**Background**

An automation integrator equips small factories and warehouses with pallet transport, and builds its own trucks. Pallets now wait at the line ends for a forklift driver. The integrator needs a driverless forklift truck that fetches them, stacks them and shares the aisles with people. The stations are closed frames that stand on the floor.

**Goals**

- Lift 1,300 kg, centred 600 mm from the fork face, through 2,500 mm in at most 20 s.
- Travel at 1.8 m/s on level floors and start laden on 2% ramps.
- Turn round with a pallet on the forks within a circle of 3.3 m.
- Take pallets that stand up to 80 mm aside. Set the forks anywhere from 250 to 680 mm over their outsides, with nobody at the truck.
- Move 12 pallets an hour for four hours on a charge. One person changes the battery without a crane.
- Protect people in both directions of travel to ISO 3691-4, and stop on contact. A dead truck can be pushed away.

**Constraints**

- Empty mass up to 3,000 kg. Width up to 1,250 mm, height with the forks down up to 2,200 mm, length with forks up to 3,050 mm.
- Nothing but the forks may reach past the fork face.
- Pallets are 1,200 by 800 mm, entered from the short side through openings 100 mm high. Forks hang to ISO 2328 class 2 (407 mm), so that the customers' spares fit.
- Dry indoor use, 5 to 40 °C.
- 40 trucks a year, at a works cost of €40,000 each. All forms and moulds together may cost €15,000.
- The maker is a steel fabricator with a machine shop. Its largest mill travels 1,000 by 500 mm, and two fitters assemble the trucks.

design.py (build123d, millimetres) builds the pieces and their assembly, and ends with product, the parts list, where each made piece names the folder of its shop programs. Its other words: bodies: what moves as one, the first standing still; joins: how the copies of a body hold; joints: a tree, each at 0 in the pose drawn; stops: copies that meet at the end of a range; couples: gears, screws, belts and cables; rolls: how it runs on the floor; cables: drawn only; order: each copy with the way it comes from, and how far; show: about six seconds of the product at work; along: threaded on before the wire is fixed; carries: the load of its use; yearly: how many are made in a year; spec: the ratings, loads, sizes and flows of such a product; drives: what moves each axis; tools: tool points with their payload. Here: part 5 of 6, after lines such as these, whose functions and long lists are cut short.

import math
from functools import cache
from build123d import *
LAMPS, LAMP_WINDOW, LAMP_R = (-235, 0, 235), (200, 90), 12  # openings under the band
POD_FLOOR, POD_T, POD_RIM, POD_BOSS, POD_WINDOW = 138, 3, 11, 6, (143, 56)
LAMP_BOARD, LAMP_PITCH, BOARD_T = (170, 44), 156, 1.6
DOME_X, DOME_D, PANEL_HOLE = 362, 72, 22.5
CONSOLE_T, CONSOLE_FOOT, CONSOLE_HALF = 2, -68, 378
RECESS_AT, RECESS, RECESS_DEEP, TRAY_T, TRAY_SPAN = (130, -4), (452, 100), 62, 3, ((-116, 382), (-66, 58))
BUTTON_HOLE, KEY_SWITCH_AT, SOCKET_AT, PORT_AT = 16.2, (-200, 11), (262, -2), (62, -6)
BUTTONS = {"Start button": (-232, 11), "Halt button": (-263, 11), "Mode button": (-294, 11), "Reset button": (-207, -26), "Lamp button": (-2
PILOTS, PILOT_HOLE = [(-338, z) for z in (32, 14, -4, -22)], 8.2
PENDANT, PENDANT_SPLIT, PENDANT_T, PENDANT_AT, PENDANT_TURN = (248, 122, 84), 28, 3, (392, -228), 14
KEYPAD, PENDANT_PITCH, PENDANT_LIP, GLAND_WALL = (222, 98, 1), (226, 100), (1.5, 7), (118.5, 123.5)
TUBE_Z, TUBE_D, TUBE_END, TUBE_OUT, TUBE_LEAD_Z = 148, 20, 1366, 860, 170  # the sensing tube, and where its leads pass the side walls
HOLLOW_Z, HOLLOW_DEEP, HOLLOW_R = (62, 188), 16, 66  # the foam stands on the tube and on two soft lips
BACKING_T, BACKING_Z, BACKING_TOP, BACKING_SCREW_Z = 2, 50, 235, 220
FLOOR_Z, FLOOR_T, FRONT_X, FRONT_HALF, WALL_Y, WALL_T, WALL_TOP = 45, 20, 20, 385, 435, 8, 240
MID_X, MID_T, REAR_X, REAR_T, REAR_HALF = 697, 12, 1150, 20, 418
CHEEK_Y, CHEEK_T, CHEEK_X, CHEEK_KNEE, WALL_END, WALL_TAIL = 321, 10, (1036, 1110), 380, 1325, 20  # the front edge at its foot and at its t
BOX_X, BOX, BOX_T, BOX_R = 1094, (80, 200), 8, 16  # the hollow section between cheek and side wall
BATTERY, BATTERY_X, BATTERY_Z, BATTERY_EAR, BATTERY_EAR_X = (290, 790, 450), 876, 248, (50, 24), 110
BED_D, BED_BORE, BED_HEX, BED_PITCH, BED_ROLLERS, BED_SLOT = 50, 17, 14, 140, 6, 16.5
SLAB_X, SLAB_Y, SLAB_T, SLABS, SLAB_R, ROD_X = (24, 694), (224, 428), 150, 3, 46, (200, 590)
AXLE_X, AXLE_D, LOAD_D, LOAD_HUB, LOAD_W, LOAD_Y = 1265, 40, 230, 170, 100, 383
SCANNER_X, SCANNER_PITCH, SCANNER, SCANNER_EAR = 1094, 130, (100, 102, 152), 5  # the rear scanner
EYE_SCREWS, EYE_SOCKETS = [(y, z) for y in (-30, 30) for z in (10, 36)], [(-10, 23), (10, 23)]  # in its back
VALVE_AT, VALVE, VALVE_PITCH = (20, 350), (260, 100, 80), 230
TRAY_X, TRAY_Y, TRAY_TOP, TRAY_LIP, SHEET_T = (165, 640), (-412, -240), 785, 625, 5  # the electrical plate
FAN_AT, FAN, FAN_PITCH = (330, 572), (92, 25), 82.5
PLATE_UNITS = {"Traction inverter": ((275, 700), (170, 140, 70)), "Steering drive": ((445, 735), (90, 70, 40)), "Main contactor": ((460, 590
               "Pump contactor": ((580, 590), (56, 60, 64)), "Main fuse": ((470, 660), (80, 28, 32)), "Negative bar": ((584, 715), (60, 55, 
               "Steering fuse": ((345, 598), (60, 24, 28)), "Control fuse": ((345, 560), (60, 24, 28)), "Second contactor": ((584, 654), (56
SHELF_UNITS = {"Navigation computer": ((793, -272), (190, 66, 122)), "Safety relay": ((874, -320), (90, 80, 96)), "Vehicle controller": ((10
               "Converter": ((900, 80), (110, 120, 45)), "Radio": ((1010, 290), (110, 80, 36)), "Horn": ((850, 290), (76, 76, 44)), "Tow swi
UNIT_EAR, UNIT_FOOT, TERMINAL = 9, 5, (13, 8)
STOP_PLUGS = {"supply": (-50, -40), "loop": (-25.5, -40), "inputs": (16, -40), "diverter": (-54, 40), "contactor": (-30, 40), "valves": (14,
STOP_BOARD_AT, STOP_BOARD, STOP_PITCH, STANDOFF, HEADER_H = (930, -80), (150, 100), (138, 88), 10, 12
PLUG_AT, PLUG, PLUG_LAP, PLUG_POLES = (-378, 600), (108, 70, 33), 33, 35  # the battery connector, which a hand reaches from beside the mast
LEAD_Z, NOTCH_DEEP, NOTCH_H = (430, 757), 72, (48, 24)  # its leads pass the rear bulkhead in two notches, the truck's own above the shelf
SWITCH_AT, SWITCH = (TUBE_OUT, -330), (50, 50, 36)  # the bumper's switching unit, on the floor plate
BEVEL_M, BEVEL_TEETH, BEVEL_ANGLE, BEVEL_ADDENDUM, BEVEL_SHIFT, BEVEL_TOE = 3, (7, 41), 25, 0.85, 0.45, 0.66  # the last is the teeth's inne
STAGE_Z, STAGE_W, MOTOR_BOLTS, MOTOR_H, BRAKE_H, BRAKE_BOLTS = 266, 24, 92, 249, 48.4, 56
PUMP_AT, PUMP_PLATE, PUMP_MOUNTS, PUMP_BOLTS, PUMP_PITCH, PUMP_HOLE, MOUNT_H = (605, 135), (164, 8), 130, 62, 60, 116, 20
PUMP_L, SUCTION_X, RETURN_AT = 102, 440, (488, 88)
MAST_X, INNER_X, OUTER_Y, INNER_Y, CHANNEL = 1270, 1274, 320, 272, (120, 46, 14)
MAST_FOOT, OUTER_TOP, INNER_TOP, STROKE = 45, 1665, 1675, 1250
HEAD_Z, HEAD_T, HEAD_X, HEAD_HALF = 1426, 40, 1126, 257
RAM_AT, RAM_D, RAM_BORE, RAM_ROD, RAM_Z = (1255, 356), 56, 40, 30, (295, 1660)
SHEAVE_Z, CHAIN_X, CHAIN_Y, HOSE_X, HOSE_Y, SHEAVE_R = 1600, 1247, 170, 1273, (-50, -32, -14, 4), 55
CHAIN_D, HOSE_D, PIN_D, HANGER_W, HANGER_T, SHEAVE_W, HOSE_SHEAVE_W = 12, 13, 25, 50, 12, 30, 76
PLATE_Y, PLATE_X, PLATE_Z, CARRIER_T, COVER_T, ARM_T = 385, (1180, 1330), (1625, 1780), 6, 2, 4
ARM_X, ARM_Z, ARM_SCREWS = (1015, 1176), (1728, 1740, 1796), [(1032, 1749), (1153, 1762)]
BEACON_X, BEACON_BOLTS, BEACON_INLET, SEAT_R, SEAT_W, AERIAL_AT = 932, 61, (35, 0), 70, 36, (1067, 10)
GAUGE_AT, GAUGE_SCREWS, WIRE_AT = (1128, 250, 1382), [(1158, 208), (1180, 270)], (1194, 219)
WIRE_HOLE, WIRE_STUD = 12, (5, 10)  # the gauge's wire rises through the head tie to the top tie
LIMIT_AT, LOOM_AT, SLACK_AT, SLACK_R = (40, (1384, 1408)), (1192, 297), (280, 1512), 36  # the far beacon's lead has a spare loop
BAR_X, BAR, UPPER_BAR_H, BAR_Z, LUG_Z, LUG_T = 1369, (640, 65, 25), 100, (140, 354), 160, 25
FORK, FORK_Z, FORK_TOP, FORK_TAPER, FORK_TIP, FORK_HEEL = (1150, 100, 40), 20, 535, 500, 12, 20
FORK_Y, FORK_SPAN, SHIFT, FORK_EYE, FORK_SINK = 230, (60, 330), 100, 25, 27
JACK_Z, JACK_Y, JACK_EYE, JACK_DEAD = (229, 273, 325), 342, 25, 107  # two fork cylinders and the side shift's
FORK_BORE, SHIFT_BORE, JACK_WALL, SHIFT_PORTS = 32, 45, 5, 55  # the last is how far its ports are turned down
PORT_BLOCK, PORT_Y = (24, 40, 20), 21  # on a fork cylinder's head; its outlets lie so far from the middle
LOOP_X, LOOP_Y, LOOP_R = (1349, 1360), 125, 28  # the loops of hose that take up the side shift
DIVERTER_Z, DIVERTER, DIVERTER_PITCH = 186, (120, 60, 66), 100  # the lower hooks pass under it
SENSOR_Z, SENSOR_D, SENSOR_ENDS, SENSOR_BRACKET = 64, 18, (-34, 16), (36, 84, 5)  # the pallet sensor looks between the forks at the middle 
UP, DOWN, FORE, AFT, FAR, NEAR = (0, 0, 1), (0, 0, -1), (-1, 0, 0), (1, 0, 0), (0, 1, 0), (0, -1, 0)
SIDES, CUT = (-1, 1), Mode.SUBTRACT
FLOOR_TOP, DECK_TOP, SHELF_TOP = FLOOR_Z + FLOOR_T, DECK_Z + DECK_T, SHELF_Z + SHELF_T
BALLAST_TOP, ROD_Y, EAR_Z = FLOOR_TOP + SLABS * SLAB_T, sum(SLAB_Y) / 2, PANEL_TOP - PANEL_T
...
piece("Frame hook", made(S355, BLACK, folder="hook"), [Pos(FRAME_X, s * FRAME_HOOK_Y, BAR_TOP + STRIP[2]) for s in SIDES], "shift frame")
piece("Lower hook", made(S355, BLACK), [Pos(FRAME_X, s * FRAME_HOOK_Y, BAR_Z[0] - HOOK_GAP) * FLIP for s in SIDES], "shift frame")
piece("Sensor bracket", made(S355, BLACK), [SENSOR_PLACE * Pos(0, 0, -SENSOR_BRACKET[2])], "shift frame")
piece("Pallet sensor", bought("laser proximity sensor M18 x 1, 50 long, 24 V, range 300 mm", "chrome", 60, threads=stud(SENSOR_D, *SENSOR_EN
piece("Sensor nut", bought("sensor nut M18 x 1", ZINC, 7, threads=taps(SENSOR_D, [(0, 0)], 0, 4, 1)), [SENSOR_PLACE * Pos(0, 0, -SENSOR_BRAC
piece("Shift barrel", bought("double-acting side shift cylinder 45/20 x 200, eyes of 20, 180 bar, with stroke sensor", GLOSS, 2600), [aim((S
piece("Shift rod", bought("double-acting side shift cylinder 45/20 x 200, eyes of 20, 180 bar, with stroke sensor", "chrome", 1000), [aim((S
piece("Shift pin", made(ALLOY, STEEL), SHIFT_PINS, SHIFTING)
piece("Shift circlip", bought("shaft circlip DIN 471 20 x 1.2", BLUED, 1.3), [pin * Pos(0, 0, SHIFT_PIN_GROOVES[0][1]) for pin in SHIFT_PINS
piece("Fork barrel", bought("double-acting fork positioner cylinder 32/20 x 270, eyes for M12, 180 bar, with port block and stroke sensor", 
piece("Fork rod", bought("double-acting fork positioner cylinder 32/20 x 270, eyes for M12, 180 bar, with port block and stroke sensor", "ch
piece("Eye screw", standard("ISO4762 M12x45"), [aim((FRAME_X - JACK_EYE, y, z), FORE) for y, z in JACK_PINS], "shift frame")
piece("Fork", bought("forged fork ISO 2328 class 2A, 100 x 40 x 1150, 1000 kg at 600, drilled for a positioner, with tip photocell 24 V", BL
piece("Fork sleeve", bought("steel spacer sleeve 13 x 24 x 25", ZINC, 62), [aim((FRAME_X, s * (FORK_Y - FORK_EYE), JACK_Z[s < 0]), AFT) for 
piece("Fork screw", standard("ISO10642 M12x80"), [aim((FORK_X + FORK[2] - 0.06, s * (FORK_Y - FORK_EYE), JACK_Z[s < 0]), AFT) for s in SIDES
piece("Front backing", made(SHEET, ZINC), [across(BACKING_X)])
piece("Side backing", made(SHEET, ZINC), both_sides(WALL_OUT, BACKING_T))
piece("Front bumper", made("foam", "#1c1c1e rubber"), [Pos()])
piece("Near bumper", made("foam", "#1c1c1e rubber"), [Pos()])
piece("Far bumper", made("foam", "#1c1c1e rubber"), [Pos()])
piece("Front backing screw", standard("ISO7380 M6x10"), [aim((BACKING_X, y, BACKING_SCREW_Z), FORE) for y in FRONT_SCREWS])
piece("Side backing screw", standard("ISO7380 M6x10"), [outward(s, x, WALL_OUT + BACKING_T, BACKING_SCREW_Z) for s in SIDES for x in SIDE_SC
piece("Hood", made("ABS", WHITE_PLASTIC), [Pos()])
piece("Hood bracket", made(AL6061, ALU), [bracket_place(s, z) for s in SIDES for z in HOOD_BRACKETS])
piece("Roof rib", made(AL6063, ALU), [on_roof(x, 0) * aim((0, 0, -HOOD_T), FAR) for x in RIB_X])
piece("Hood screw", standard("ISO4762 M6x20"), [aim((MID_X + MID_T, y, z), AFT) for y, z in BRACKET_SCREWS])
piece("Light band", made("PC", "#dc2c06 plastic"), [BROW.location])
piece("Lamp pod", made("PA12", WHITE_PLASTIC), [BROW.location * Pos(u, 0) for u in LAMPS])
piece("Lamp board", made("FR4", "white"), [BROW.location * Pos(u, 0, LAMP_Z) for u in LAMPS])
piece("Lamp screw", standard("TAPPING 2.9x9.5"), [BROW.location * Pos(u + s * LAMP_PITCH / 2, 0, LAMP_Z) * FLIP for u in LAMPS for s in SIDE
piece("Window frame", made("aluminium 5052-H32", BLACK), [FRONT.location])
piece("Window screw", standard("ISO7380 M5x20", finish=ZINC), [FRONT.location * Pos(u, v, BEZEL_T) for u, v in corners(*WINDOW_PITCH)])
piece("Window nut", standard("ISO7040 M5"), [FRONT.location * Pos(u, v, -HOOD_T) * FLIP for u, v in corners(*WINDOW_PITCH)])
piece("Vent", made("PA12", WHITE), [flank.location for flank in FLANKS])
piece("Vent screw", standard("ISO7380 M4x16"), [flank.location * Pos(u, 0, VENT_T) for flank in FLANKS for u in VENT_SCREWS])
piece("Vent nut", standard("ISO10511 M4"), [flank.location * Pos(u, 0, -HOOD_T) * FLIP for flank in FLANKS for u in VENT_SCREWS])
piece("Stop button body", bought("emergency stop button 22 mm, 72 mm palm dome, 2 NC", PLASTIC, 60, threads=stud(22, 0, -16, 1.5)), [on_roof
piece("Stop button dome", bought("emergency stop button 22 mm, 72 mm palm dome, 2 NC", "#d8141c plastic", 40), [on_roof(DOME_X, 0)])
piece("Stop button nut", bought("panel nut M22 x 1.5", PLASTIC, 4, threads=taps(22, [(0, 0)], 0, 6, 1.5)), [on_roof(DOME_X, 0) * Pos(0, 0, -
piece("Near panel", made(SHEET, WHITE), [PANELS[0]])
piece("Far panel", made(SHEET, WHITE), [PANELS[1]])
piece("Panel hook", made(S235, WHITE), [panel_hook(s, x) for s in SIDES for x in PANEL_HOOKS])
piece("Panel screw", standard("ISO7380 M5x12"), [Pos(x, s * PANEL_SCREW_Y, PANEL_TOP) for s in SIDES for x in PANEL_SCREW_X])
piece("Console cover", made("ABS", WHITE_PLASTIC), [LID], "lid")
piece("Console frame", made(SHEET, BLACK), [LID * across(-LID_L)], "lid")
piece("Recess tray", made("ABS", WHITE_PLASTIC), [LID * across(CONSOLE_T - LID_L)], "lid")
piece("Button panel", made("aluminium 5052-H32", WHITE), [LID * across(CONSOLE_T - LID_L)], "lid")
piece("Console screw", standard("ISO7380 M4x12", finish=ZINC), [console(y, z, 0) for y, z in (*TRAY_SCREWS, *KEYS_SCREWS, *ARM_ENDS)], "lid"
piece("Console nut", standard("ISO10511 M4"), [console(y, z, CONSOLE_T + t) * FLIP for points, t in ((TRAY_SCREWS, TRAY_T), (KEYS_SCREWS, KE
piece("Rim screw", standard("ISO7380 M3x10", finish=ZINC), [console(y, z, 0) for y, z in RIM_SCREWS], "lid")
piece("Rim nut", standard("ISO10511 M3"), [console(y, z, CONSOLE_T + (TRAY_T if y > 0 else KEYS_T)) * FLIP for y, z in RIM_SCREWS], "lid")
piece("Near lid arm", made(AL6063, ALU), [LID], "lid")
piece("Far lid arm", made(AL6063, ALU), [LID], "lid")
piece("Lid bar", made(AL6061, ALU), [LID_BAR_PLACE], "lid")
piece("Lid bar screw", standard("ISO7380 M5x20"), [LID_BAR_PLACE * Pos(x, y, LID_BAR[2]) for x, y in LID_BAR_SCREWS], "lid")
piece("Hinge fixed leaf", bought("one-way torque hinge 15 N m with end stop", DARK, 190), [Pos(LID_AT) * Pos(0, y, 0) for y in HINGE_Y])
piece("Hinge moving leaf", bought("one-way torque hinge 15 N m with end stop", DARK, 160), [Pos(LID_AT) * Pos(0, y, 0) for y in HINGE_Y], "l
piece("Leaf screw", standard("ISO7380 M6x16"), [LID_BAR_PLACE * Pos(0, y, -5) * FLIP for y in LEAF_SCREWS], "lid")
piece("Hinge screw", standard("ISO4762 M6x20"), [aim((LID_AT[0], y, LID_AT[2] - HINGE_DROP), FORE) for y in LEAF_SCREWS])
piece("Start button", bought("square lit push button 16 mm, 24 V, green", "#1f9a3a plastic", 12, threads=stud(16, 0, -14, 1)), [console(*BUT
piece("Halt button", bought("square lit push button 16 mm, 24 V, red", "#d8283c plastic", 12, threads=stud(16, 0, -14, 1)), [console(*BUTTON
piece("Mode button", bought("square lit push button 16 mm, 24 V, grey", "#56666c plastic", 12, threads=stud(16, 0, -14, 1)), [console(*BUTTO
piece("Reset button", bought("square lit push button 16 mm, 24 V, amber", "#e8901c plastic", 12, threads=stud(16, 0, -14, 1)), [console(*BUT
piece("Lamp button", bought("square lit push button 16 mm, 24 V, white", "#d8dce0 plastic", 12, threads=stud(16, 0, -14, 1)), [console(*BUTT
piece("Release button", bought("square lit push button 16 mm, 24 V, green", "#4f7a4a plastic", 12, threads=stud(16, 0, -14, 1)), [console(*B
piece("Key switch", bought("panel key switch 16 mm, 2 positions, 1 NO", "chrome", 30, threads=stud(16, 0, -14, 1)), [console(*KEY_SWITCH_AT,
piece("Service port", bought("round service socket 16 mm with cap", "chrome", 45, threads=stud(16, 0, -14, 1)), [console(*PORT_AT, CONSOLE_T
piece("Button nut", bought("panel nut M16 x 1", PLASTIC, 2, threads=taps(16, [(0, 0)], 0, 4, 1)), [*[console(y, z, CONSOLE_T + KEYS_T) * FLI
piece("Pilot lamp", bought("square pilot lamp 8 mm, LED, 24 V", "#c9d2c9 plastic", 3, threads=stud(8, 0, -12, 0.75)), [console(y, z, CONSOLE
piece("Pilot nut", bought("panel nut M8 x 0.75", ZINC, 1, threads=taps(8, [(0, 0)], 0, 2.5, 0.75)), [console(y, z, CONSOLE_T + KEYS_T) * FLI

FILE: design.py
piece("Pendant socket", bought("control box socket and angled plug, 12 poles, keyed", "#f0be14 plastic", 150, threads=stud(22, 0, -16, 1.5)), [console(*SOCKET_AT, CONSOLE_T + RECESS_DEEP)], "lid")
piece("Pendant plug", bought("control box socket and angled plug, 12 poles, keyed", PLASTIC, 50), [console(*SOCKET_AT, CONSOLE_T + RECESS_DEEP)], "lid")
piece("Socket nut", bought("panel nut M22 x 1.5", PLASTIC, 4, threads=taps(22, [(0, 0)], 0, 6, 1.5)), [console(*SOCKET_AT, CONSOLE_T + RECESS_DEEP + TRAY_T) * FLIP], "lid")

# control box
piece("Pendant base", made("PA12", PLASTIC), [PENDANT_PLACE])
piece("Pendant gland", standard("GLAND M12"), [PENDANT_PLACE * aim((GLAND_WALL[1], 0, PENDANT_SPLIT / 2), AFT)])
piece("Gland nut", bought("gland lock nut M12 x 1.5", PLASTIC, 1, threads=taps(12, [(0, 0)], 0, 3, 1.5)), [PENDANT_PLACE * aim((GLAND_WALL[0], 0, PENDANT_SPLIT / 2), FORE)])
piece("Pendant cover", made("PA12", PLASTIC), [PENDANT_PLACE * Pos(0, 0, PENDANT_SPLIT)])
piece("Keypad", bought("membrane keypad, 15 keys and a display, self-adhesive", "#8d9894 plastic", 30), [PENDANT_PLACE * Pos(0, 0, PENDANT[2] - KEYPAD[2])])
piece("Pendant screw", standard("TAPPING 3.5x13"), [PENDANT_PLACE * Pos(x, y, PENDANT_SPLIT - 4) * FLIP for x, y in corners(*PENDANT_PITCH)])

# ---------------------------------------------------------------- joins
def every(name):
    return [f"{name}-{k + 1}" for k in range(len(PLACES[name]))]


def join(kind, name, *hosts):
    """Joins each copy to each host; a host with several copies shares the copies out among them in consecutive runs."""
    mine = every(name)
    return [[copy, host if host[-1].isdigit() else every(host)[k * len(PLACES[host]) // len(mine)], kind] for host in hosts for k, copy in enumerate(mine)]


# Screws in tapped metal are set with thread lock; those of the slewing ring, the gear case, the drive hub, the mast and the cylinders are of grade 10.9.
JOINS = [
    # MAG fillet welds: chassis, outer mast, inner mast, carriage and shift frame. Before paint, every free edge of a weldment is broken 0.3 with a flap disc.
    *join("weld", "Inner wall", "Floor plate", "Middle bulkhead", "Front wall"), *join("weld", "Front wall", "Floor plate"), *join("weld", "Middle bulkhead", "Floor plate"),
    *[[lug, wall, "weld"] for lug, wall in zip(every("Deck lug"), every("Inner wall") * 2)], *join("weld", "Cheek box", "Cheek", "Side wall", "Floor plate"),
    *join("weld", "Keel", "Floor plate"), *join("weld", "Cheek", "Floor plate", "Rear bulkhead", "Shelf"), *join("weld", "Rear bulkhead", "Floor plate"), *join("weld", "Side wall", "Floor plate", "Middle bulkhead", "Rear bulkhead"),
    *join("weld", "Battery rail", *every("Side wall")), *join("weld", "Shelf", "Middle bulkhead", "Rear bulkhead"), *join("weld", "Panel ear", "Rear bulkhead"), *join("weld", "Scanner lug", "Rear bulkhead"),
    *[[lug, host, "weld"] for lug, host in zip(every("Battery lug"), [*every("Side wall") * 2, "Shelf-1"])],
    *join("weld", "Outer upright", *every("Mast tie"), "Head tie"), *join("weld", "Cylinder foot", "Outer upright"), *join("weld", "Cylinder steady", "Outer upright"), *join("weld", "Beacon seat", "Beacon arm"),
    *join("weld", "Near inner upright", "Bow tie", "Top tie", "Limit flag", *every("Mast stub")[:2]), *join("weld", "Far inner upright", "Bow tie", "Top tie", *every("Mast stub")[2:]), *join("weld", "Pulley hanger", "Top tie"),
    *join("weld", "Roller plate", "Lower bar", "Upper bar"), *join("weld", "Bar gusset", "Upper bar", "Roller plate"), *join("weld", "Sensor bracket", "Shift frame"),
    *join("weld", "Chain lug", "Lower bar", "Roller plate"), ["Shift lug-1", "Upper bar-1", "weld"], *join("weld", "Carriage stub", "Roller plate"),
    *join("weld", "Frame hook", "Shift frame"), *join("weld", "Lower hook", "Shift frame"), ["Shift lug-2", "Shift frame-1", "weld"], *join("weld", "Near panel", *every("Panel hook")[:2]), *join("weld", "Far panel", *every("Panel hook")[2:]),
    # tyres, bearings, seals, dowels and the crown wheel
    *join("press", "Load tyre", "Load hub"), *join("press", "Wheel bearing outer", "Load hub"), *join("press", "Drive tyre", "Drive hub"), *join("press", "Pan dowel", "Gear pan"),
    *join("press", "Shaft seal", "Bearing snout"), *join("press", "Taper cone", "Wheel shaft"),
    *join("press", "Lay bearing inner", "Bevel pinion"), *join("press", "Pulley bush", "Chain pulley"),
    *join("press", "Crown wheel", "Wheel shaft"),
    # grommets and circlips
    *join("snap", "Tube grommet", "Side wall"), *join("snap", "Bulkhead grommet", "Rear bulkhead"), *join("snap", "Cheek grommet", "Cheek"), *join("snap", "Deck grommet", "Drive plate"), *join("snap", "Head grommet", "Head tie"),
    *join("snap", "Pinion circlip", "Steering motor shaft"), *join("snap", "Encoder circlip", "Angle encoder shaft"), *join("snap", "Motor circlip", "Traction rotor"), *join("snap", "Lay circlip", "Bevel pinion"),
    *join("snap", "Brake grommet", "Side wall"), *join("snap", "Lead grommet", "Cheek"), *join("snap", "Shift circlip", "Shift pin"),
    *[[clip, pin, "snap"] for clip, pin in zip(every("Pin circlip"), [*every("Chain pin"), "Hose pin-1"])],
    # polyurethane adhesive
    *join("glue", "Front bumper", "Front backing"), *join("glue", "Near bumper", "Side backing-1"), *join("glue", "Far bumper", "Side backing-2"),
    *join("glue", "Hood bracket", "Hood"), *join("glue", "Roof rib", "Hood"), *join("glue", "Lamp pod", "Hood"), *join("glue", "Light band", "Hood"),
    *join("glue", "Console cover", "Near lid arm", "Far lid arm"), *join("glue", "Keypad", "Pendant cover"),
    # the control box lies loose on the roof, on its lead
    *join("rests", "Pendant base", "Hood"),
]


# ---------------------------------------------------------------- order of assembly
def move(listed, way, travel, then=()):
    """A step that comes along one way, or along a path of which that is the last leg."""
    legs = [Vector(way) * travel, *then]
    return {"put": listed, **({"path": [headed(leg) for leg in legs]} if then else {"from": headed(way), "travel": travel})}


def put(names, way=UP, travel=60, then=()):
    """One step; names are pieces, with all their copies, or single copies."""
    listed = [copy for name in names.split(", ") for copy in ([name] if name[-1].isdigit() or name[0] == "@" else every(name))]
    return [move(listed, way, travel, then)]


def drive(name, travel=60, which=None, then=()):
    """Screws and nuts, each along its own axis."""
    ways = {}
    for k, (copy, place) in enumerate(zip(every(name), PLACES[name])):
        if which is None or k in which:
            ways.setdefault(tuple(round(c, 5) + 0.0 for c in Plane(place).z_dir), []).append(copy)
    return [move(listed, way, travel, then) for way, listed in ways.items()]


def group(name, steps, way=UP, travel=60, then=()):
    return [{"group": name, "steps": steps}, *put("@" + name, way, travel, then)]


def out_of(place, sign=1):
    return tuple(Plane(place).z_dir * sign)


def load_wheel(n, out, back):
    inner, outer = 2 * n - 1, 2 * n
    steps = [*put(f"Load hub-{n}"), *put(f"Load tyre-{n}", out, 110), *put(f"Wheel bearing outer-{inner}, Wheel bearing inner-{inner}", back),
             *put(f"Wheel spacer-{n}", out, 90), *put(f"Wheel bearing outer-{outer}, Wheel bearing inner-{outer}", out), *put(f"Wheel shim-{outer}", out),
             *put(f"Hub brake body-{n}, Hub brake discs-{n}", out, 100), *drive("Disc screw", 40, range(6 * n - 6, 6 * n))]
    return [*group(f"load wheel {n}", steps, AFT, 250), *put(f"Wheel shim-{inner}", AFT, 150), *put(f"Load axle-{n}", out, 150), *put(f"Axle keeper-{n}", DOWN, 40)]


def anchor(name, n):
    return group(f"{name} {n}".lower(), [*put(f"{name}-{n}"), *put(f"{name} nut-{n}", DOWN, 90)], UP, 66, [(-150, 0, 0)])


def fork(n, out):
    return [*put(f"Fork-{n}", out, 260), *put(f"Fork sleeve-{n}", out, 95, [(150, 0, 0)]), *put(f"Fork screw-{n}", AFT, 90)]


def chain_pulley(n, way):
    return [*group(f"chain pulley {n}", [*put(f"Chain pulley-{n}"), *put(f"Pulley bush-{n}", way)], DOWN, 130), *put(f"Chain pin-{n}", way, 62)]


def rollers(name):
    return [step for n in range(1, 5) for step in put(f"{name} stub-{n}, {name} roller-{n}, {name} side roller-{n}", NEAR if n < 3 else FAR)]


def side_panel(name, n, out):
    """In service it is tipped out from under the open lid, and then lifted off the wall."""
    steps = [*put(name), *put(f"Panel hook-{2 * n - 1}, Panel hook-{2 * n}", tuple(-c for c in out))]
    return group(name.lower(), steps, UP, 24, [Vector(out) * 120])


BAND_OUT, BAND_IN, CONSOLE_OUT, CONSOLE_IN, LID_UP = tuple(BROW.z_dir), tuple(-BROW.z_dir), out_of(console(0, 0, 0)), out_of(console(0, 0, 0), -1), out_of(LID)
ROOF_UP, SIDEWAYS = out_of(PENDANT_PLACE), [(0, -800, 0)]
BY_THE_BAY = [(-190, 0, 0), *SIDEWAYS]  # past the cheek, through the empty battery bay

CHASSIS_STEPS = [*put("Floor plate"), *put("Inner wall"), *put("Front wall", FORE), *put("Middle bulkhead"), *put("Keel", UP, 320), *put("Deck lug"), *put("Cheek"), *drive("Cheek box"), *put("Rear bulkhead", AFT, 200), *put("Scanner lug", FORE),
                 *put("Side wall-1", NEAR), *put("Side wall-2", FAR), *put("Battery rail"), *put("Shelf", UP, 100), *put("Battery lug"), *put("Panel ear"),
                 *drive("Bulkhead grommet", 30), *drive("Cheek grommet", 30), *drive("Lead grommet", 20, None, [(0, 0, 300), *BY_THE_BAY]), *drive("Tube grommet", 20),
                 *put("Deck shim"), *put("Drive plate"), *drive("Deck screw", 70), *put("Nose rod", UP, 70), *drive("Deck grommet", 30)]
GEARBOX_STEPS = [
    *put("Gear case"), *group("snout", [*put("Bearing snout"), *put("Shaft seal", NEAR), *put("Cup shim-1", FAR), *put("Case seal-1", FAR)], NEAR), *drive("Snout screw"),
    *group("wheel shaft", [*put("Wheel shaft"), *put("Taper cone-1, Taper cup-1", NEAR, 110), *put("Crown key", AFT), *put("Crown wheel", FAR, 80), *put("Taper cone-2, Taper cup-2", FAR)], FAR, 210),
    *group("cover", [*put("Bearing cover"), *put("Cup shim-2", NEAR), *put("Case seal-2", NEAR)], FAR), *drive("Cover screw"),
    *put("Lay shim-1", UP, 80), *group("pinion shaft", [*put("Bevel pinion"), *put("Lay bearing outer-1, Lay bearing inner-1", DOWN), *put("Lay bearing outer-2, Lay bearing inner-2")], UP, 110), *put("Lay shim-2"),
    *put("Gear pan"), *drive("Case screw"), *put("Lay gear"), *put("Lay circlip"), *put("Pan dowel"), *drive("Plug ring"), *drive("Oil plug"), *drive("Breather")]
MOTOR_STEPS = [*put("Traction stator, Traction rotor"), *put("Motor pinion", DOWN), *put("Motor circlip", DOWN), *put("Brake body, Brake disc", UP, 90), *drive("Brake screw", 70), *put("Motor encoder"), *drive("Motor encoder screw")]
DRIVE_STEPS = [
    *put("Slewing outer ring, Slewing inner ring", DOWN, 330), *drive("Outer ring screw"), *put("Steering gear", DOWN, 300), *drive("Inner ring screw"),
    *put("Steering stop", FAR, 20, [(0, 0, -260)]), *drive("Steering stop screw"),
    *group("traction motor", MOTOR_STEPS, UP, 150), *drive("Motor screw"), *group("gearbox", GEARBOX_STEPS, DOWN, 300), *drive("Pan screw", 70), *put("Hub key", AFT, 30),
    *group("drive wheel", [*put("Drive hub"), *put("Drive tyre", NEAR, 130)], NEAR, 118, [(0, 0, -260)]), *put("Hub washer", NEAR, 30), *drive("Hub screw", 40),
    *group("steering motor", [*put("Steering motor, Steering motor shaft"), *put("Steering pinion", DOWN), *put("Pinion circlip", DOWN)], UP, 120), *drive("Steering motor screw"),
    *group("angle encoder", [*put("Angle encoder, Angle encoder shaft"), *put("Encoder gear", DOWN), *put("Encoder circlip", DOWN)], UP, 110), *drive("Angle encoder screw")]
BAY_STEPS = [
    *put("Pump mount"), *group("pump", [*put("Pump plate"), *put("Pump motor"), *drive("Pump motor screw"), *put("Gear pump", DOWN), *drive("Pump screw", 120)], UP, 140), *drive("Mount screw"),
    *group("front scanner", [*put("Scanner cradle"), *put("Front scanner", tuple(-EYE_BACK.z_dir), 10, [(0, 0, 2), (-100, 0, 0)]), *drive("Cradle screw")], FORE, 150), *drive("Scanner screw", 30, (0, 1)),
    *put("Nose weight", UP, 400), *put("Nose beam", UP, 200), *put("Nose washer"), *put("Nose nut"), *put("Rear scanner", UP, 260, BY_THE_BAY), *drive("Scanner screw", 260, (2, 3), BY_THE_BAY),
    *put("Valve block", FORE, 20, BY_THE_BAY), *drive("Valve screw", 110, None, BY_THE_BAY), *put("Bumper switch", UP, 240, SIDEWAYS), *drive("Bumper switch screw", 240, None, SIDEWAYS),
    *put("Battery socket, Battery plug", AFT), *drive("Battery socket screw"),
    *put("Ballast rod"), *[step for k in range(SLABS) for step in put(f"Ballast slab-{2 * k + 1}, Ballast slab-{2 * k + 2}", UP, 500)],
    *group("electrical plate", [*put("Electrical plate"), *put(", ".join(PLATE_UNITS), FAR), *drive("Plate unit screw"), *put("Fan", FAR), *drive("Fan screw", 40)]),
    *put("Oil tank"), *put("Ballast washer"), *put("Ballast nut"),
    *put(", ".join(SHELF_UNITS)), *drive("Shelf unit screw"), *put("Board standoff"), *put("Stop board"), *drive("Board screw")]
CARRIAGE_STEPS = [
    *put("Lower bar"), *put("Roller plate", FORE), *put("Upper bar", AFT), *put("Bar gusset"), *put("Chain lug", FORE), *put("Shift lug-1", FORE), *rollers("Carriage"), *drive("Wear strip", 30), *drive("Strip screw", 30),
    *anchor("Carriage anchor", 1), *anchor("Carriage anchor", 2), *drive("Carriage anchor nut", 40, (2, 3)), *put("Diverter", FORE), *drive("Diverter screw", 90)]
INNER_STEPS = [
    *put("Top tie"), *put("Pulley hanger", DOWN), *put("Near inner upright, Far inner upright", DOWN), *put("Bow tie", FORE), *put("Limit flag", AFT), *rollers("Mast"),
    *chain_pulley(1, FAR), *put("Hose pulley", DOWN, 130), *put("Hose pin", FAR, 108), *chain_pulley(2, NEAR), *drive("Pin circlip", 10), *group("carriage", CARRIAGE_STEPS, DOWN, 450), *drive("Carriage stop", 25)]
FRAME_STEPS = [
    *put("Shift frame"), *put("Frame hook, Lower hook, Shift lug-2, Sensor bracket", FORE), *put("Fork barrel-1, Fork rod-1", FORE), *put("Fork barrel-2, Fork rod-2", (-0.6, 0, -0.8), 18, [(-80, 0, 0)]), *drive("Eye screw"),
    *put("Shift barrel, Shift rod", NEAR, 60, [(-100, 0, 0)]), *put("Shift pin-2", AFT, 70), *put("Shift circlip-2", FORE, 10), *put("Pallet sensor", FORE), *drive("Sensor nut")]
MAST_STEPS = [
    *put("Outer upright"), *put("Mast tie, Head tie", FORE), *put("Cylinder foot-1, Cylinder steady-1", NEAR), *put("Cylinder foot-2, Cylinder steady-2", FAR), *drive("Head grommet"),
    *put("Lift barrel-1, Lift rod-1", NEAR, 80), *put("Lift barrel-2, Lift rod-2", FAR, 80), *drive("Barrel screw"), *group("inner mast", INNER_STEPS, UP, 1700), *drive("Rod screw"),
    *anchor("Mast anchor", 1), *anchor("Mast anchor", 2), *drive("Mast anchor nut", 40, (2, 3)),
    *group("shift frame", FRAME_STEPS, FAR, 750), *put("Shift pin-1", AFT, 70), *put("Shift circlip-1", FORE, 10), *drive("Bar stop"), *fork(1, NEAR), *fork(2, FAR)]
HEAD_STEPS = [
    *[step for n, out in ((1, NEAR), (2, FAR)) for step in (*put(f"Beacon carrier-{n}", out), *put(f"Carrier cover-{n}", out), *group(f"beacon arm {n}", [*put(f"Beacon arm-{n}"), *put(f"Beacon seat-{n}")], out))],
    *drive("Carrier screw"), *drive("Carrier cover screw"), *drive("Arm screw"), *put("Amber beacon base, Amber beacon lens"), *put("Red beacon base, Red beacon lens"), *drive("Beacon screw", 22), *drive("Beacon nut"), *drive("Beacon gland"), *put("Aerial"), *drive("Aerial nut"),
    *put("Crossbar", FORE), *put("Crossbar cleat, Dark cleat", FORE), *drive("Cleat screw"), *put("Height gauge", DOWN), *drive("Gauge screw"), *put("Limit switch", NEAR), *drive("Limit screw")]
BUMPER_STEPS = [
    *group("near bumper", [*put("Side backing-1"), *put("Near bumper", NEAR)], NEAR), *group("far bumper", [*put("Side backing-2"), *put("Far bumper", FAR)], FAR), *drive("Side backing screw"),
    *group("front bumper", [*put("Front backing"), *put("Front bumper", FORE, 150)], FORE, 150), *drive("Front backing screw")]
HOOD_STEPS = [
    *put("Hood"), *put("Hood bracket", AFT), *put("Roof rib", DOWN), *put("Lamp pod", BAND_IN), *put("Light band", BAND_OUT), *put("Lamp board", BAND_IN), *drive("Lamp screw"),
    *drive("Window frame"), *drive("Window screw"), *drive("Window nut"), *drive("Vent"), *drive("Vent screw"), *drive("Vent nut"), *put("Stop button body, Stop button dome", ROOF_UP), *drive("Stop button nut")]
LID_STEPS = [
    *put("Console frame"), *put("Recess tray, Button panel", CONSOLE_IN), *put("Near lid arm, Far lid arm", CONSOLE_IN), *drive("Console screw"), *drive("Console nut"), *drive("Rim screw"), *drive("Rim nut"),
    *put(", ".join([*BUTTONS, "Key switch", "Service port", "Pilot lamp"]), CONSOLE_OUT, 100), *drive("Button nut"), *drive("Pilot nut"), *put("Pendant socket, Pendant plug", CONSOLE_OUT, 100), *drive("Socket nut"),
    *put("Lid bar", LID_UP), *drive("Lid bar screw"), *[step for n in (1, 2, 3) for step in put(f"Hinge fixed leaf-{n}, Hinge moving leaf-{n}", out_of(LID, -1))], *drive("Leaf screw")]
ORDER = [
    *CHASSIS_STEPS, *load_wheel(1, NEAR, FAR), *load_wheel(2, FAR, NEAR), *drive("Keeper screw"), *drive("Hub brake screw"), *drive("Brake grommet", 20), *DRIVE_STEPS, *BAY_STEPS,
    *group("mast", MAST_STEPS, AFT, 300), *drive("Mast bolt", 270, (0, 2, 4, 6), [(0, 0, 240), *SIDEWAYS]), *drive("Mast bolt", 270, (1, 3, 5, 7), SIDEWAYS),
    *HEAD_STEPS, *BUMPER_STEPS, *group("hood", HOOD_STEPS, FORE, 30, [(0, 0, 760)]), *drive("Hood screw"),
    *[step for n in range(1, BED_ROLLERS + 1) for step in put(f"Battery roller axle-{n}, Battery roller-{n}", UP, 110, SIDEWAYS)],
    *put("Battery", NEAR, 900), *drive("Battery stop"), *put("Battery bar", UP, 700), *drive("Battery screw", 700), *side_panel("Near panel", 1, NEAR), *side_panel("Far panel", 2, FAR), *drive("Panel screw"),
    *group("lid", LID_STEPS, UP, 200), *drive("Hinge screw", 24, None, [(0, 52, 0), (0, 0, 300)]), *put("Console cover", LID_UP, 110, [(-60, 0, 60)]),
    *group("control box", [*put("Pendant base"), *drive("Pendant gland"), *drive("Gland nut"), *put("Pendant cover", ROOF_UP), *drive("Pendant screw"), *put("Keypad", ROOF_UP)], ROOF_UP)]

# ---------------------------------------------------------------- cables, hoses and chains
# Battery rail, 24 V: battery, connector, main fuse (250 A, slow) and two contactors in series, then the traction inverter (130 A, 350 A peak)
#   and, through the pump contactor, the pump motor (160 A), all 35 mm2; the steering drive (60 A) has an 80 A fuse and 10 mm2.
#   The connector is the isolator, and the battery is charged through its plug.
# Control rail, 24 V, 14 A: the converter, behind a 20 A fuse and the key relay, so that the key switches the whole truck off.
#   One core of 2.5 mm2 leads from that fuse's stud on the relay to the key switch, and one back to the relay's coil.
#   It supplies the stop board (8 A fuse), the safety relay, the vehicle controller and the navigation computer, and through these
#   the scanners, radio, lamps, beacons and horn. The key relay also feeds the inverter's precharge, which fills both drives' capacitors.
# Traction motor: three cores of 25 mm2 from the inverter, which also has the brake's output, the encoder's input and the fan's.
# Steering motor: a power and an encoder lead from the steering drive, which also reads the angle encoder. Both drives are on CAN.
# Stop circuit: the dome, the bumper's switch, the tow switch and both scanners open the safety relay on two channels. Its five paths are the main
#   contactor, the second contactor, the safe torque off of both drives with the drive's brake, the stop board's rail, and the load wheel brakes.
#   It closes again only when both mirror contacts report open and, after the dome or the bumper, at the reset button.
# Bumper: a standing current runs through both contacts of the sensing tube, from end to end. A touch shorts them and a cut breaks it; either stops the truck.
# Safe speed: the relay reads the motor's and the steering's encoders, the height gauge and the limit switch, and opens above 0.3 m/s
#   with the forks under 150 or over 500, in curves and at a station, and for the first 1.7 m after each start. The bumper's foam covers a stop from that speed.
# Fields: from speed, direction, steering and height it also chooses the scanners' fields, at 1.8 m/s 2.5 m in front or 4 m behind.
#   Only at 0.3 m/s or less does the rear field leave out the forks and a pallet's place, so that the truck can enter and lift.
# Stop board: its rail feeds the pump contactor, five valve coils and the diverter. The brakes' path shares no diode with it, so they close in 50 ms.
# Release: while the release button is held, the relay overlooks bumper and scanners, and the control box backs the truck off at 0.3 m/s.
#   The tow switch, under the lid, changes all three brakes over to the control fuse, past the key and every controller; then the truck can be
#   pushed but not driven. If the battery is flat, any 24 V on its connector will do; a brake with a broken coil is drawn open by screws.
# Vehicle controller: the console's buttons and lamps, the control box, the height as the relay reports it, and the stop board's drivers.
#   It sets the flow regulator, which gives every cylinder its speed and its ramps, and moves one cylinder of the carriage at a time.
# Carriage: two cables over the hose pulley reach the diverter's junction box, one with the coils' rail and one with supply and CAN.
# Lugs, plugs, hose ends, clips and the edge guards of the large openings are not drawn
RUBBER, RED, GREY, ORANGE = "black rubber", "red plastic", "grey plastic", "orange plastic"


def cable(d, finish, *way, radius=None):
    """The way lists corners, and the names of the bodies that carry the corners after them. Each corner is rounded."""
    points, body = [], "chassis"
    for item in way:
        if isinstance(item, str):
            body = item
        else:
            points.append((body, Vector(item.position if isinstance(item, Location) else item)))
    legs = [b - a for (_, a), (_, b) in zip(points, points[1:])]
    turns = [0, *[a.get_angle(b) for a, b in zip(legs, legs[1:])], 0]
    wanted = [(radius or 4 * d) * tan(turn / 2) for turn in turns]
    shares = [min(1, leg.length / (a + b + 1e-6)) for leg, a, b in zip(legs, wanted, wanted[1:])]
    stations = [(*points[0], legs[0])]
    for k, (body, corner) in enumerate(points[1:-1], 1):
        before, after, reach = legs[k - 1].normalized(), legs[k].normalized(), wanted[k] * min(shares[k - 1 : k + 1])
        crown = corner + (after - before).normalized() * reach * tan(turns[k] / 4)
        stations += [(body, corner - before * reach, before), *[(body, crown, before + after)] * (turns[k] > 50), (body, corner + after * reach, after)]
    stations.append((*points[-1], legs[-1]))
    kept = [a for a, b in zip(stations, stations[1:]) if (b[1] - a[1]).length > 0.5] + stations[-1:]
    return {"d": d, "finish": finish, "through": [[body, headed(at), headed(way.normalized())] for body, at, way in kept]}


def terminal(name, k, out):
    """A unit's terminal, and the point so far in front of it."""
    place = PLACES[name][0] * terminals(name)[k] * Pos(0, 0, TERMINAL[1])
    return [place.position, (place * Pos(0, 0, out)).position]


def into(name, k, out):
    return terminal(name, k, out)[::-1]


def jumper(d, finish, start, end, *by):
    """From one terminal to another, straight out of both."""
    return cable(d, finish, *terminal(*start), *by, *into(*end))


def board_plug(name, high):
    place = PLACES["Stop board"][0] * Pos(*STOP_PLUGS[name], BOARD_T)
    return [(place * Pos(0, 0, z)).position for z in (high, HEADER_H)]


def over_pulley(x, y):
    return ["inner mast", (x - SHEAVE_R, y, SHEAVE_Z + SHEAVE_R), (x + SHEAVE_R, y, SHEAVE_Z + SHEAVE_R), "carriage"]


def up_the_mast(side, lane):
    """From the shelf through the rear bulkhead, and up the front of an upright."""
    return [(REAR_X - 40, side * LOOM_AT[1], SHELF_TOP + 28), (LOOM_AT[0], side * LOOM_AT[1] + lane, SHELF_TOP + 28)]


def to_beacon(side):
    x, y = LOOM_AT[0], side * (PLATE_Y - 7)
    return [(x, side * LOOM_AT[1], 1640), (ARM_X[1] - 20, y, 1742), (1085, y, 1700), (1000, y, 1712), *[beacon(side, z) * Pos(*BEACON_INLET) for z in (-48, 6)]]


def behind(y, z, depth):
    return console(y, z, CONSOLE_T + depth)


def off_the_lid(at, depth, lane):
    """From behind the console, along the lid to its hinge, and down toward the shelf."""
    return ["lid", behind(*at, depth), behind(*at, depth + 20), behind(lane, 30, depth + 20), behind(lane, 30, 260), behind(lane, -20, 340), "chassis", (1070, lane, 800)]


def from_the_plate(name, k, out, y):
    """From a unit on the electrical plate over the middle bulkhead."""
    start = terminal(name, k, out)
    return [*start, (660, y, start[1].Z), (660, y, LOOM_Z), (835, y, LOOM_Z)]


def to_tow_switch(lane, k):
    """Over the middle bulkhead, and round the converter."""
    return [*[(x, y + lane, LOOM_Z) for x, y in ((SILL - 60, -76), (730 - lane, -76), (730 - lane, 162), (870, 162))], *into(TOW, k, 50)]


def rolling_loop(d, finish, side, drop, *start, end=()):
    """From the shift frame outward, round and back to the diverter. The bend rolls along at half the frame's pace; it is drawn standing."""
    (x, _, z), r = start[-1], abs(drop) / 2
    crown = side * (LOOP_Y + r)
    return cable(d, finish, "shift frame", *start, "carriage", (x, crown, z), (x, crown, z - drop), *(end or [(x, side * DIVERTER[0] / 2, z - drop)]), radius=r)


def console_loop(d, a, b, depths):
    return cable(d, GREY, "lid", behind(*a, depths[0]), behind(*a, max(depths) + 4 * d), behind(*b, max(depths) + 4 * d), behind(*b, depths[1]))


INVERTER, SERVO, MAIN, PUMP_RELAY, FUSE, MINUS, SERVO_FUSE, CONTROL_FUSE, SECOND, KEY_RELAY = PLATE_UNITS
COMPUTER, RELAY, CONTROLLER, CONVERTER, RADIO, HORN, TOW = SHELF_UNITS
MAINS_Z, LOOM_Z, SILL, POST_X, POST_Z = SHELF_TOP + 6, SHELF_TOP + 15, MID_X - 20, BATTERY_X + 85, BATTERY_Z + BATTERY[2] + 11
POLE_X, POLE_Y, POLE_Z = REAR_X + REAR_T + PLUG[2] / 2, [PLUG_AT[0] + s * PLUG_POLES / 2 for s in SIDES], [PLUG_AT[1] + s * (PLUG[0] - PLUG_LAP / 2) for s in SIDES]
VALVE_X, VALVE_TOP, VALVE_BOTTOM, PUMP_TOP = REAR_X - VALVE[2] / 2, VALVE_AT[1] + VALVE[1] / 2, VALVE_AT[1] - VALVE[1] / 2, DECK_TOP + MOUNT_H + PUMP_PLATE[1] + 267
RISER_X, DIVERTER_TOP, OUTLET_Z, HOSE_SLOT = 1330, DIVERTER_Z + DIVERTER[1] / 2, sum(JACK_Z[:2]) / 2, 515
SHIFT_PORT_X, SHIFT_PORT_Z = SHIFT_X - 34 * cos(SHIFT_PORTS), JACK_Z[2] - 34 * sin(SHIFT_PORTS)
TUBE_Y = WALL_OUT + BACKING_T + TUBE_D / 2
ON_AXIS, KEYS_CHAIN = MOTOR_TOP + 194, [BUTTONS[f"{name} button"] for name in ("Reset", "Lamp", "Release", "Mode", "Halt", "Start")]

POWER = [
    *[cable(11, finish, (POST_X, post, POST_Z), (1045, post, POST_Z), (1045, y, 560), (1045, y, LEAD_Z[0]), (POLE_X, y, LEAD_Z[0]), (POLE_X, y, POLE_Z[0])) for finish, post, y in zip((RED, RUBBER), BATTERY_POSTS, POLE_Y)],
    # the truck's own two leads lie on the shelf, out of the battery's way
    *[cable(11, finish, (POLE_X, y, POLE_Z[1]), (POLE_X, y, LEAD_Z[1]), (x, y, LEAD_Z[1]), (x, lane, MAINS_Z), (SILL, lane, MAINS_Z), *into(*end), radius=35)
      for finish, y, x, lane, end in ((RED, POLE_Y[0], 1100, -153, (FUSE, 1, 60)), (RUBBER, POLE_Y[1], 1114, -141, (MINUS, 2, 46)))],
    cable(11, RED, *terminal(FUSE, 0, 45), (444, -130, 722), (445, -56, 704), (446, -56, 598), *into(MAIN, 0, 1)[1:]),
    jumper(11, RED, (MAIN, 1, 45), (SECOND, 0, 45)),
    jumper(11, RED, (SECOND, 1, 66), (INVERTER, 3, 60)),
    jumper(11, RED, (SECOND, 1, 45), (PUMP_RELAY, 0, 45)),
    jumper(11, RUBBER, (MINUS, 0, 90), (INVERTER, 4, 46)),
    cable(11, RED, *terminal(PUMP_RELAY, 1, 130), (630, -35, PUMP_TOP + 50), (630, 95, PUMP_TOP + 50), (630, 95, PUMP_TOP)),
    cable(11, RUBBER, *terminal(MINUS, 0, 150), (580, 95, PUMP_TOP + 48), (580, 95, PUMP_TOP)),
    jumper(7, RED, (SECOND, 1, 34), (SERVO_FUSE, 1, 70)),
    jumper(7, RED, (SERVO_FUSE, 0, 62), (SERVO, 0, 50)),
    jumper(7, RUBBER, (MINUS, 1, 74), (SERVO, 1, 60)),
    jumper(5, RED, (FUSE, 0, 76), (CONTROL_FUSE, 1, 80)),
    jumper(5, RED, (CONTROL_FUSE, 0, 30), (KEY_RELAY, 0, 28)),
    jumper(3, RED, (KEY_RELAY, 1, 60), (INVERTER, 10, 20)),
    jumper(3, RUBBER, (KEY_RELAY, 3, 64), (MINUS, 3, 68)),
    *[cable(10, ORANGE, "drive unit", unit(x, y, MOTOR_TOP + 8), unit(x, y, MOTOR_TOP + 110), unit(12 * (k - 1), 8, ON_AXIS - 30), "chassis", unit(12 * (k - 1), 8, ON_AXIS + 70),
            unit(30 * k - 17, -100, ON_AXIS + 70), *into(INVERTER, k, 50)) for k, (x, y) in enumerate(MOTOR_STUDS)],
    *[cable(d, finish, *terminal(SERVO, k, 70), (PINION_X, -110, DECK_TOP + z), (PINION_X, -62, DECK_TOP + z)) for d, finish, k, z in ((9, ORANGE, 2, 205), (6, GREY, 5, 236))]]
SIGNALS = [
    *[cable(5, GREY, "drive unit", unit(x, 0, MOTOR_TOP + z), unit(x - 24, 0, MOTOR_TOP + z), unit(x - 24, 0, MOTOR_TOP + 120), unit(-8, y, ON_AXIS - 30), "chassis", unit(-8, y, ON_AXIS + 40),
            unit(-8, -90, ON_AXIS + 40), *into(INVERTER, k, 60)) for x, z, y, k in ((-64, 30, -6, 5), (-29, BRAKE_H + 18, -12, 6))],  # brake, encoder
    cable(5, GREY, (*ENCODER_AT, DECK_TOP + 64), (*ENCODER_AT, 540), (400, -150, 620), *into(SERVO, 3, 40)),
    # the second outputs of both encoders
    cable(5, GREY, "drive unit", *[unit(x, 0, MOTOR_TOP + z) for x, z in ((-29, BRAKE_H + 24), (-47, BRAKE_H + 24), (-47, 120))], unit(-2, -12, ON_AXIS - 30), "chassis", unit(-2, -12, ON_AXIS + 40),
          (SILL - 60, -108, LOOM_Z), (825, -108, LOOM_Z), *into(RELAY, 11, 80)),
    cable(5, GREY, (*ENCODER_AT, DECK_TOP + 64), (*ENCODER_AT, LOOM_Z), (825, ENCODER_AT[1], LOOM_Z), *into(RELAY, 12, 80)),
    *[cable(2, finish, (FAN_AT[0], TRAY_Y[0] + y, FAN_AT[1] + FAN[0] / 2), (FAN_AT[0], TRAY_Y[0] + y, z), (150, -300, z), (150, -140, z), *into(INVERTER, 7, 19)) for finish, y, z in ((RED, 10, 652), (RUBBER, 14, 648))],
    jumper(5, GREY, (INVERTER, 8, 24), (SERVO, 4, 54)),
    cable(5, GREY, *terminal(SERVO, 4, 40), (SILL, -150, LOOM_Z), (950, -150, LOOM_Z), *into(CONTROLLER, 0, 30)),
    cable(4, GREY, *from_the_plate(PUMP_RELAY, 2, 24, -138), (845, -138, 810), *board_plug("contactor", 50)),
    *[cable(5, GREY, *from_the_plate(name, k, 24, y), *into(RELAY, n, 60)) for name, k, y, n in ((MAIN, 2, -144, 6), (SECOND, 2, -156, 7))],  # coil and mirror contact
    cable(5, GREY, *terminal(INVERTER, 9, 36), (SILL - 60, -125, LOOM_Z), (835, -160, LOOM_Z), *into(RELAY, 8, 70)),  # safe torque off
    jumper(5, GREY, (INVERTER, 9, 24), (SERVO, 6, 54)),
    jumper(5, GREY, (RELAY, 9, 90), (CONTROLLER, 1, 36)),
    # the brakes, by way of the tow switch; the lead from the inverter's brake terminal has four cores, there and back
    *[cable(4, RUBBER, *[(x, s * y, HUB_LEADS[0][1]) for x, y in ((AXLE_X, WALL_Y - 3), (AXLE_X, WALL_OUT + 14), (BOX_X, WALL_OUT + 14), (BOX_X, CHEEK_Y - 22))],
            *[(REAR_X - 25, s * y, z) for y, z in ((CHEEK_Y - 22, 240), (CHEEK_Y - 22, 640), (110, 640), (110, 790))], (1060, 180, 790), *into(TOW, k, 50), radius=12) for k, s in enumerate(SIDES)],
    cable(5, RUBBER, *terminal(TOW, 3, 70), (982, 140, 800), *board_plug("brakes", 44)),
    cable(6, GREY, *terminal(INVERTER, 5, 44), *to_tow_switch(-6, 4)),
    cable(4, RED, *terminal(CONTROL_FUSE, 0, 56), (380, -110, LOOM_Z), *to_tow_switch(0, 2)),
    cable(4, RUBBER, *terminal(MINUS, 3, 100), (570, -80, 730), *to_tow_switch(5, 2)),
    jumper(4, GREY, (TOW, 5, 60), (RELAY, 15, 60), (949, 100, 840)),
    *[cable(5, finish, *terminal(*start), (SILL - 30, y, LOOM_Z), (800, y, LOOM_Z), *into(CONVERTER, k, 30)) for finish, start, y, k in ((RED, (KEY_RELAY, 1, 66), -50, 0), (RUBBER, (MINUS, 3, 60), -42, 1))],
    cable(6, RUBBER, *terminal(CONVERTER, 2, 28), (925, -11, 820), *board_plug("supply", 64)),
    *[cable(5, RUBBER, *terminal(CONVERTER, 3, 24), (945, -7, z), *into(*end)) for z, end in ((835, (COMPUTER, 5, 40)), (815, (RELAY, 5, 90)), (825, (CONTROLLER, 6, 40)))],
    jumper(5, GREY, (COMPUTER, 3, 24), (CONTROLLER, 7, 69)),
    jumper(5, GREY, (COMPUTER, 4, 40), (RADIO, 0, 40), (860, -100, 830), (985, 140, 810)),
    jumper(4, GREY, (CONTROLLER, 8, 40), (HORN, 0, 40), (1020, -20, 800), (1000, 170, 790)),
    cable(5, GREY, *terminal(RELAY, 4, 60), *board_plug("loop", 50)),
    cable(6, GREY, *terminal(CONTROLLER, 7, 30), *board_plug("inputs", 42)),
    cable(5, GREY, on_roof(DOME_X, 0) * Pos(0, 0, -44), on_roof(DOME_X, 0) * Pos(0, 0, -80), (SILL - 60, -100, LOOM_Z), (790, -100, LOOM_Z), (845, -180, 765), *into(RELAY, 0, 40)),
    # the bumper's sensing tube, a lead from each of its ends, and the switch's supply and two channels
    cable(TUBE_D, RUBBER, *[(x, s * TUBE_Y, TUBE_Z) for x, s in ((TUBE_END, -1), (BACKING_X - TUBE_D / 2, -1), (BACKING_X - TUBE_D / 2, 1), (TUBE_END, 1))], radius=HOLLOW_R + TUBE_D / 2),
    *[cable(4, GREY, *[(x, s * TUBE_Y, z) for x, z in ((TUBE_END, TUBE_Z), (TUBE_END - 40, TUBE_LEAD_Z), (TUBE_OUT, TUBE_LEAD_Z))],
            *[(TUBE_OUT, y, z) for y, z in ((s * 410, TUBE_LEAD_Z), (s * 410, 80), (SWITCH_AT[1] + s * SWITCH[1] / 2, 80))], radius=12) for s in SIDES],
    cable(5, GREY, (*SWITCH_AT, FLOOR_TOP + SWITCH[2]), (*SWITCH_AT, 125), (1052, -120, 125), (1052, -120, 775), (1030, -165, 775), *into(RELAY, 1, 102)),
    *[cable(6, GREY, *[CRADLE_PLACE * EYE_BACK.location * Pos(y, z, out) for out in (10, 36)], (112, y, 530), (112, y, LOOM_Z), (200, 190 + y, LOOM_Z), (815 + y, 190 + y, LOOM_Z), (815 + y, -70, LOOM_Z), *into(*end))
      for (y, z), end in zip(EYE_SOCKETS, ((COMPUTER, 1, 30), (RELAY, 2, 70)))],
    *[cable(6, GREY, (SCANNER_X - 36, y, SCANNER_Z + 162), (SCANNER_X - 36, y, 810), *into(*end)) for y, end in ((10, (COMPUTER, 2, 40)), (-10, (RELAY, 3, 100)))],
    *[cable(4, RUBBER, (VALVE_X, y, VALVE_TOP + 58), (VALVE_X, y, 805), *board_plug("valves", 48)) for y in VALVE_COILS],
    *[cable(2, finish, *[BROW.location * Pos(u + lane, v, z) for v, z in ((LAMP_BOARD[1] / 2 - 4, LAMP_Z + BOARD_T + 1.8), (32, LAMP_Z + BOARD_T + 1.8), (32, POD_FLOOR - 25))], (150, 215 + u / 50, 790 + lane),
            *[(x, y, LOOM_Z + lane) for x, y in ((250, 215 + u / 50), (1020, 215 + u / 50), (1020, -150))], *into(CONTROLLER, 3, 30)) for u in LAMPS for finish, lane in ((RED, 1), (RUBBER, -1))]]

MAST_LEADS = [
    cable(4, GREY, *terminal(CONTROLLER, 5, 24), (REAR_X - 40, -190, 770), *up_the_mast(-1, 0), *to_beacon(-1)),
    cable(4, GREY, *terminal(CONTROLLER, 4, 50), (1100, -150, 768), (1100, 240, 768), *up_the_mast(1, 0), (*LOOM_AT, HEAD_Z + HEAD_T + 14),
          *[(LOOM_AT[0] - 6 - k, SLACK_AT[0] + SLACK_R * cos(45 * k), SLACK_AT[1] + SLACK_R * sin(45 * k)) for k in range(9)], *to_beacon(1), radius=SLACK_R),
    cable(3, GREY, *terminal(RADIO, 1, 20), (REAR_X - 40, 207, 765), *up_the_mast(1, 5), (LOOM_AT[0], LOOM_AT[1] + 5, 1660), (1160, 403, 1715), (AERIAL_AT[0], 403, 1715), (AERIAL_AT[0], 403, ARM_Z[2] - 7)),
    cable(4, GREY, *terminal(RELAY, 13, 110), (1094, -140, 790), (1094, 240, 775), *up_the_mast(1, -5), (LOOM_AT[0], LOOM_AT[1] - 5, 1250),
          *[(GAUGE_AT[0] - 36 + 0.8 * k, GAUGE_AT[1] + 46 * sin(-45 * k), GAUGE_AT[2] - 46 * cos(45 * k)) for k in range(-1, 15)], (1104, 325, GAUGE_AT[2] - 20), (1104, 325, GAUGE_AT[2] + 20), radius=42),
    cable(4, RUBBER, *terminal(RELAY, 14, 76), (REAR_X - 40, -194, 805), *up_the_mast(-1, 0), (LOOM_AT[0], -324, 830), (LOOM_AT[0], -324, LIMIT_AT[1][0] + 12), (MAST_X + LIMIT_AT[0] - 8, -324, LIMIT_AT[1][0] + 12)),
    *[cable(8, RUBBER, *start, (1080, y, 816), (1080, y, HOSE_SLOT), (HOSE_X - SHEAVE_R, y, HOSE_SLOT), *over_pulley(HOSE_X, y), (HOSE_X + SHEAVE_R, y, DIVERTER_TOP), radius=SHEAVE_R)
      for start, y in ((board_plug("diverter", 60)[::-1], HOSE_Y[2]), ([*terminal(CONTROLLER, 2, 40), (1010, -120, 816)], HOSE_Y[3]))],
    rolling_loop(4, GREY, 1, -40, (FRAME_X + SENSOR_ENDS[0], 0, SENSOR_Z), (LOOP_X[0], 0, SENSOR_Z), (LOOP_X[0], 0, BAR_Z[0] - 40),
                 end=[(LOOP_X[0], 40, z) for z in (BAR_Z[0], DIVERTER_TOP - DIVERTER[1])]),
    cable(4, GREY, "carriage", *[(x, 50, z) for x, z in ((SHIFT_X - SHIFT_BORE / 2 - JACK_WALL, JACK_Z[2]), (RISER_X, JACK_Z[2]), (RISER_X, DIVERTER_TOP))]),  # it passes beside the hose pulley
    *[rolling_loop(4, GREY, s, 2 * (LOOP_R - 8), (LOOP_X[0], s * PORT_Y, OUTLET_Z - 8)) for s in SIDES],
    # the forks' spiral leads are drawn straight
    *[cable(3, GREY, name, *[(x, s * (FORK_Y - FORK_EYE), OUTLET_Z - 4 * s) for x in (FORK_X, FORK_X - 12)],
            "shift frame", *[(x, s * (PORT_Y - 5), OUTLET_Z - 4 * s) for x in (FORK_X - 12, JACK_X - FORK_BORE / 2 - JACK_WALL + 1)], radius=9) for s, name in zip(SIDES, FORKS)],
    cable(1, STEEL, (*WIRE_AT, HEAD_Z - 4), "inner mast", (*WIRE_AT, INNER_TOP + WIRE_STUD[1]))]
CONSOLE_LEADS = [
    *[console_loop(3, a, b, (34, 34)) for a, b in zip(KEYS_CHAIN, [*KEYS_CHAIN[1:], KEYS_CHAIN[0]])], *[console_loop(2, a, b, (18, 18)) for a, b in zip(PILOTS, PILOTS[1:])],
    *[console_loop(2, BUTTONS[name], PILOTS[k], (34, 18)) for name, k in (("Mode button", 0), ("Release button", -1))],
    cable(4, GREY, *off_the_lid(BUTTONS["Start button"], 34, -140), *into(CONTROLLER, 9, 40)),
    *[cable(4, GREY, *off_the_lid(BUTTONS[name], 34, lane), (1020, -165, 815), *into(RELAY, 10, 100)) for name, lane in (("Reset button", -148), ("Release button", -154))],
    *[cable(4, finish, *off_the_lid((KEY_SWITCH_AT[0] + lane, KEY_SWITCH_AT[1]), 34, lane - 134), *[(x, -146, LOOM_Z + lane) for x in (1040, SILL - 60)], *into(KEY_RELAY, k, 70))
      for finish, lane, k in ((RED, 4, 0), (GREY, 0, 2))],
    *[cable(5, GREY, *off_the_lid(at, RECESS_DEEP + deep, lane), *into(CONTROLLER, k, 60)) for at, deep, lane, k in ((SOCKET_AT, 22, -110, 8), (PORT_AT, 20, -118, 9))],
    cable(6, RUBBER, "lid", behind(SOCKET_AT[0] - 34, SOCKET_AT[1], 22), *[behind(y, z, depth) for y, z, depth in ((170, 18, 30), (0, 14, 40), (0, -36, 40), (170, -36, 34), (170, 14, 20), (20, 4, 14), (-70, -34, 10), (-80, -30, -34))],
          "chassis", on_roof(640, -150) * Pos(0, 0, 8), *[PENDANT_PLACE * Pos(x, 0, z) for x, z in ((185, PENDANT_SPLIT / 2), (82, PENDANT_SPLIT / 2), (82, PENDANT[2] - KEYPAD[2]))])]
HOSES = [
    cable(19, RUBBER, (SUCTION_X, ROD_Y - 95, 555), (SUCTION_X, PUMP_AT[1], 555), (SUCTION_X, PUMP_AT[1], 320), (PUMP_AT[0] - 50, PUMP_AT[1], 320), radius=68),
    cable(HOSE_D, RUBBER, PUMP * Pos(0, 0, -116), (*PUMP_AT, 170), (VALVE_X, PUMP_AT[1], 170), (VALVE_X, PUMP_AT[1], VALVE_BOTTOM)),
    cable(HOSE_D, RUBBER, (VALVE_X, RETURN_AT[1], VALVE_BOTTOM), (VALVE_X, RETURN_AT[1], 140), (*RETURN_AT, 140), (*RETURN_AT, 790), (485, ROD_Y - 10, 790), (485, ROD_Y - 10, BALLAST_TOP + 205)),
    *[cable(HOSE_D, RUBBER, (VALVE_X - 14, VALVE_AT[0] + s * VALVE[0] / 2, PORT_Z + 6), (VALVE_X - 14, s * RAM_AT[1], PORT_Z), (RAM_AT[0] - 42, s * RAM_AT[1], PORT_Z)) for s in SIDES],
    *[cable(HOSE_D, RUBBER, (VALVE_X - 4, y, VALVE_TOP), (VALVE_X - 4, y, HOSE_SLOT), (HOSE_X - SHEAVE_R, y, HOSE_SLOT), *over_pulley(HOSE_X, y), (HOSE_X + SHEAVE_R, y, DIVERTER_TOP), radius=SHEAVE_R) for y in HOSE_Y[:2]],
    # side shift, and the two ends of each fork cylinder
    *[cable(7, RUBBER, "carriage", (RISER_X, y, DIVERTER_TOP), (RISER_X, y, SHIFT_PORT_Z), (SHIFT_PORT_X, y + s * 34, SHIFT_PORT_Z), (SHIFT_PORT_X, SHIFT_LUG_Y + port, SHIFT_PORT_Z))
      for s, y, port in zip(SIDES, (22, 36), (43, 2 * SHIFT + 51))],
    *[rolling_loop(7, RUBBER, s, 2 * LOOP_R, (x, s * PORT_Y, OUTLET_Z)) for s in SIDES for x in LOOP_X]]
# Leaf chains BL534, drawn as strands
CHAINS = [cable(CHAIN_D, BLUED, (CHAIN_X - SHEAVE_R, y, HEAD_Z + ANCHOR_TOP), *over_pulley(CHAIN_X, y), (CHAIN_X + SHEAVE_R, y, LUG_Z - 4 + ANCHOR_TOP), radius=SHEAVE_R) for y in (-CHAIN_Y, CHAIN_Y)]
CABLES = [*POWER, *SIGNALS, *MAST_LEADS, *CONSOLE_LEADS, *HOSES, *CHAINS]


# ---------------------------------------------------------------- the product
def hinge(name, on, moves, at, axis, **more):
    return {"name": name, "type": "hinge", "on": on, "moves": moves, "at": headed(at), "axis": headed(axis), **more}


def slide(name, on, moves, at, axis, low, high):
    return {"name": name, "type": "slide", "on": on, "moves": moves, "at": headed(at), "axis": headed(axis), "range": [low, high]}


FORK_RANGE = (FORK_SPAN[0] - FORK_Y, FORK_SPAN[1] - FORK_Y)
LOAD_CENTRES = {f"Fork-{n}": headed((FORK_X + FORK[2] + 600, s * FORK_Y, FORK_Z + FORK[2])) for n, s in enumerate(SIDES, 1)}
BEVEL_RATIO = BEVEL_TEETH[1] / BEVEL_TEETH[0]

product = {
    "name": "Driverless counterbalanced stacker",
    "yearly": 40,

    "pieces": PIECES,
    "bodies": BODIES,
    "joins": JOINS,
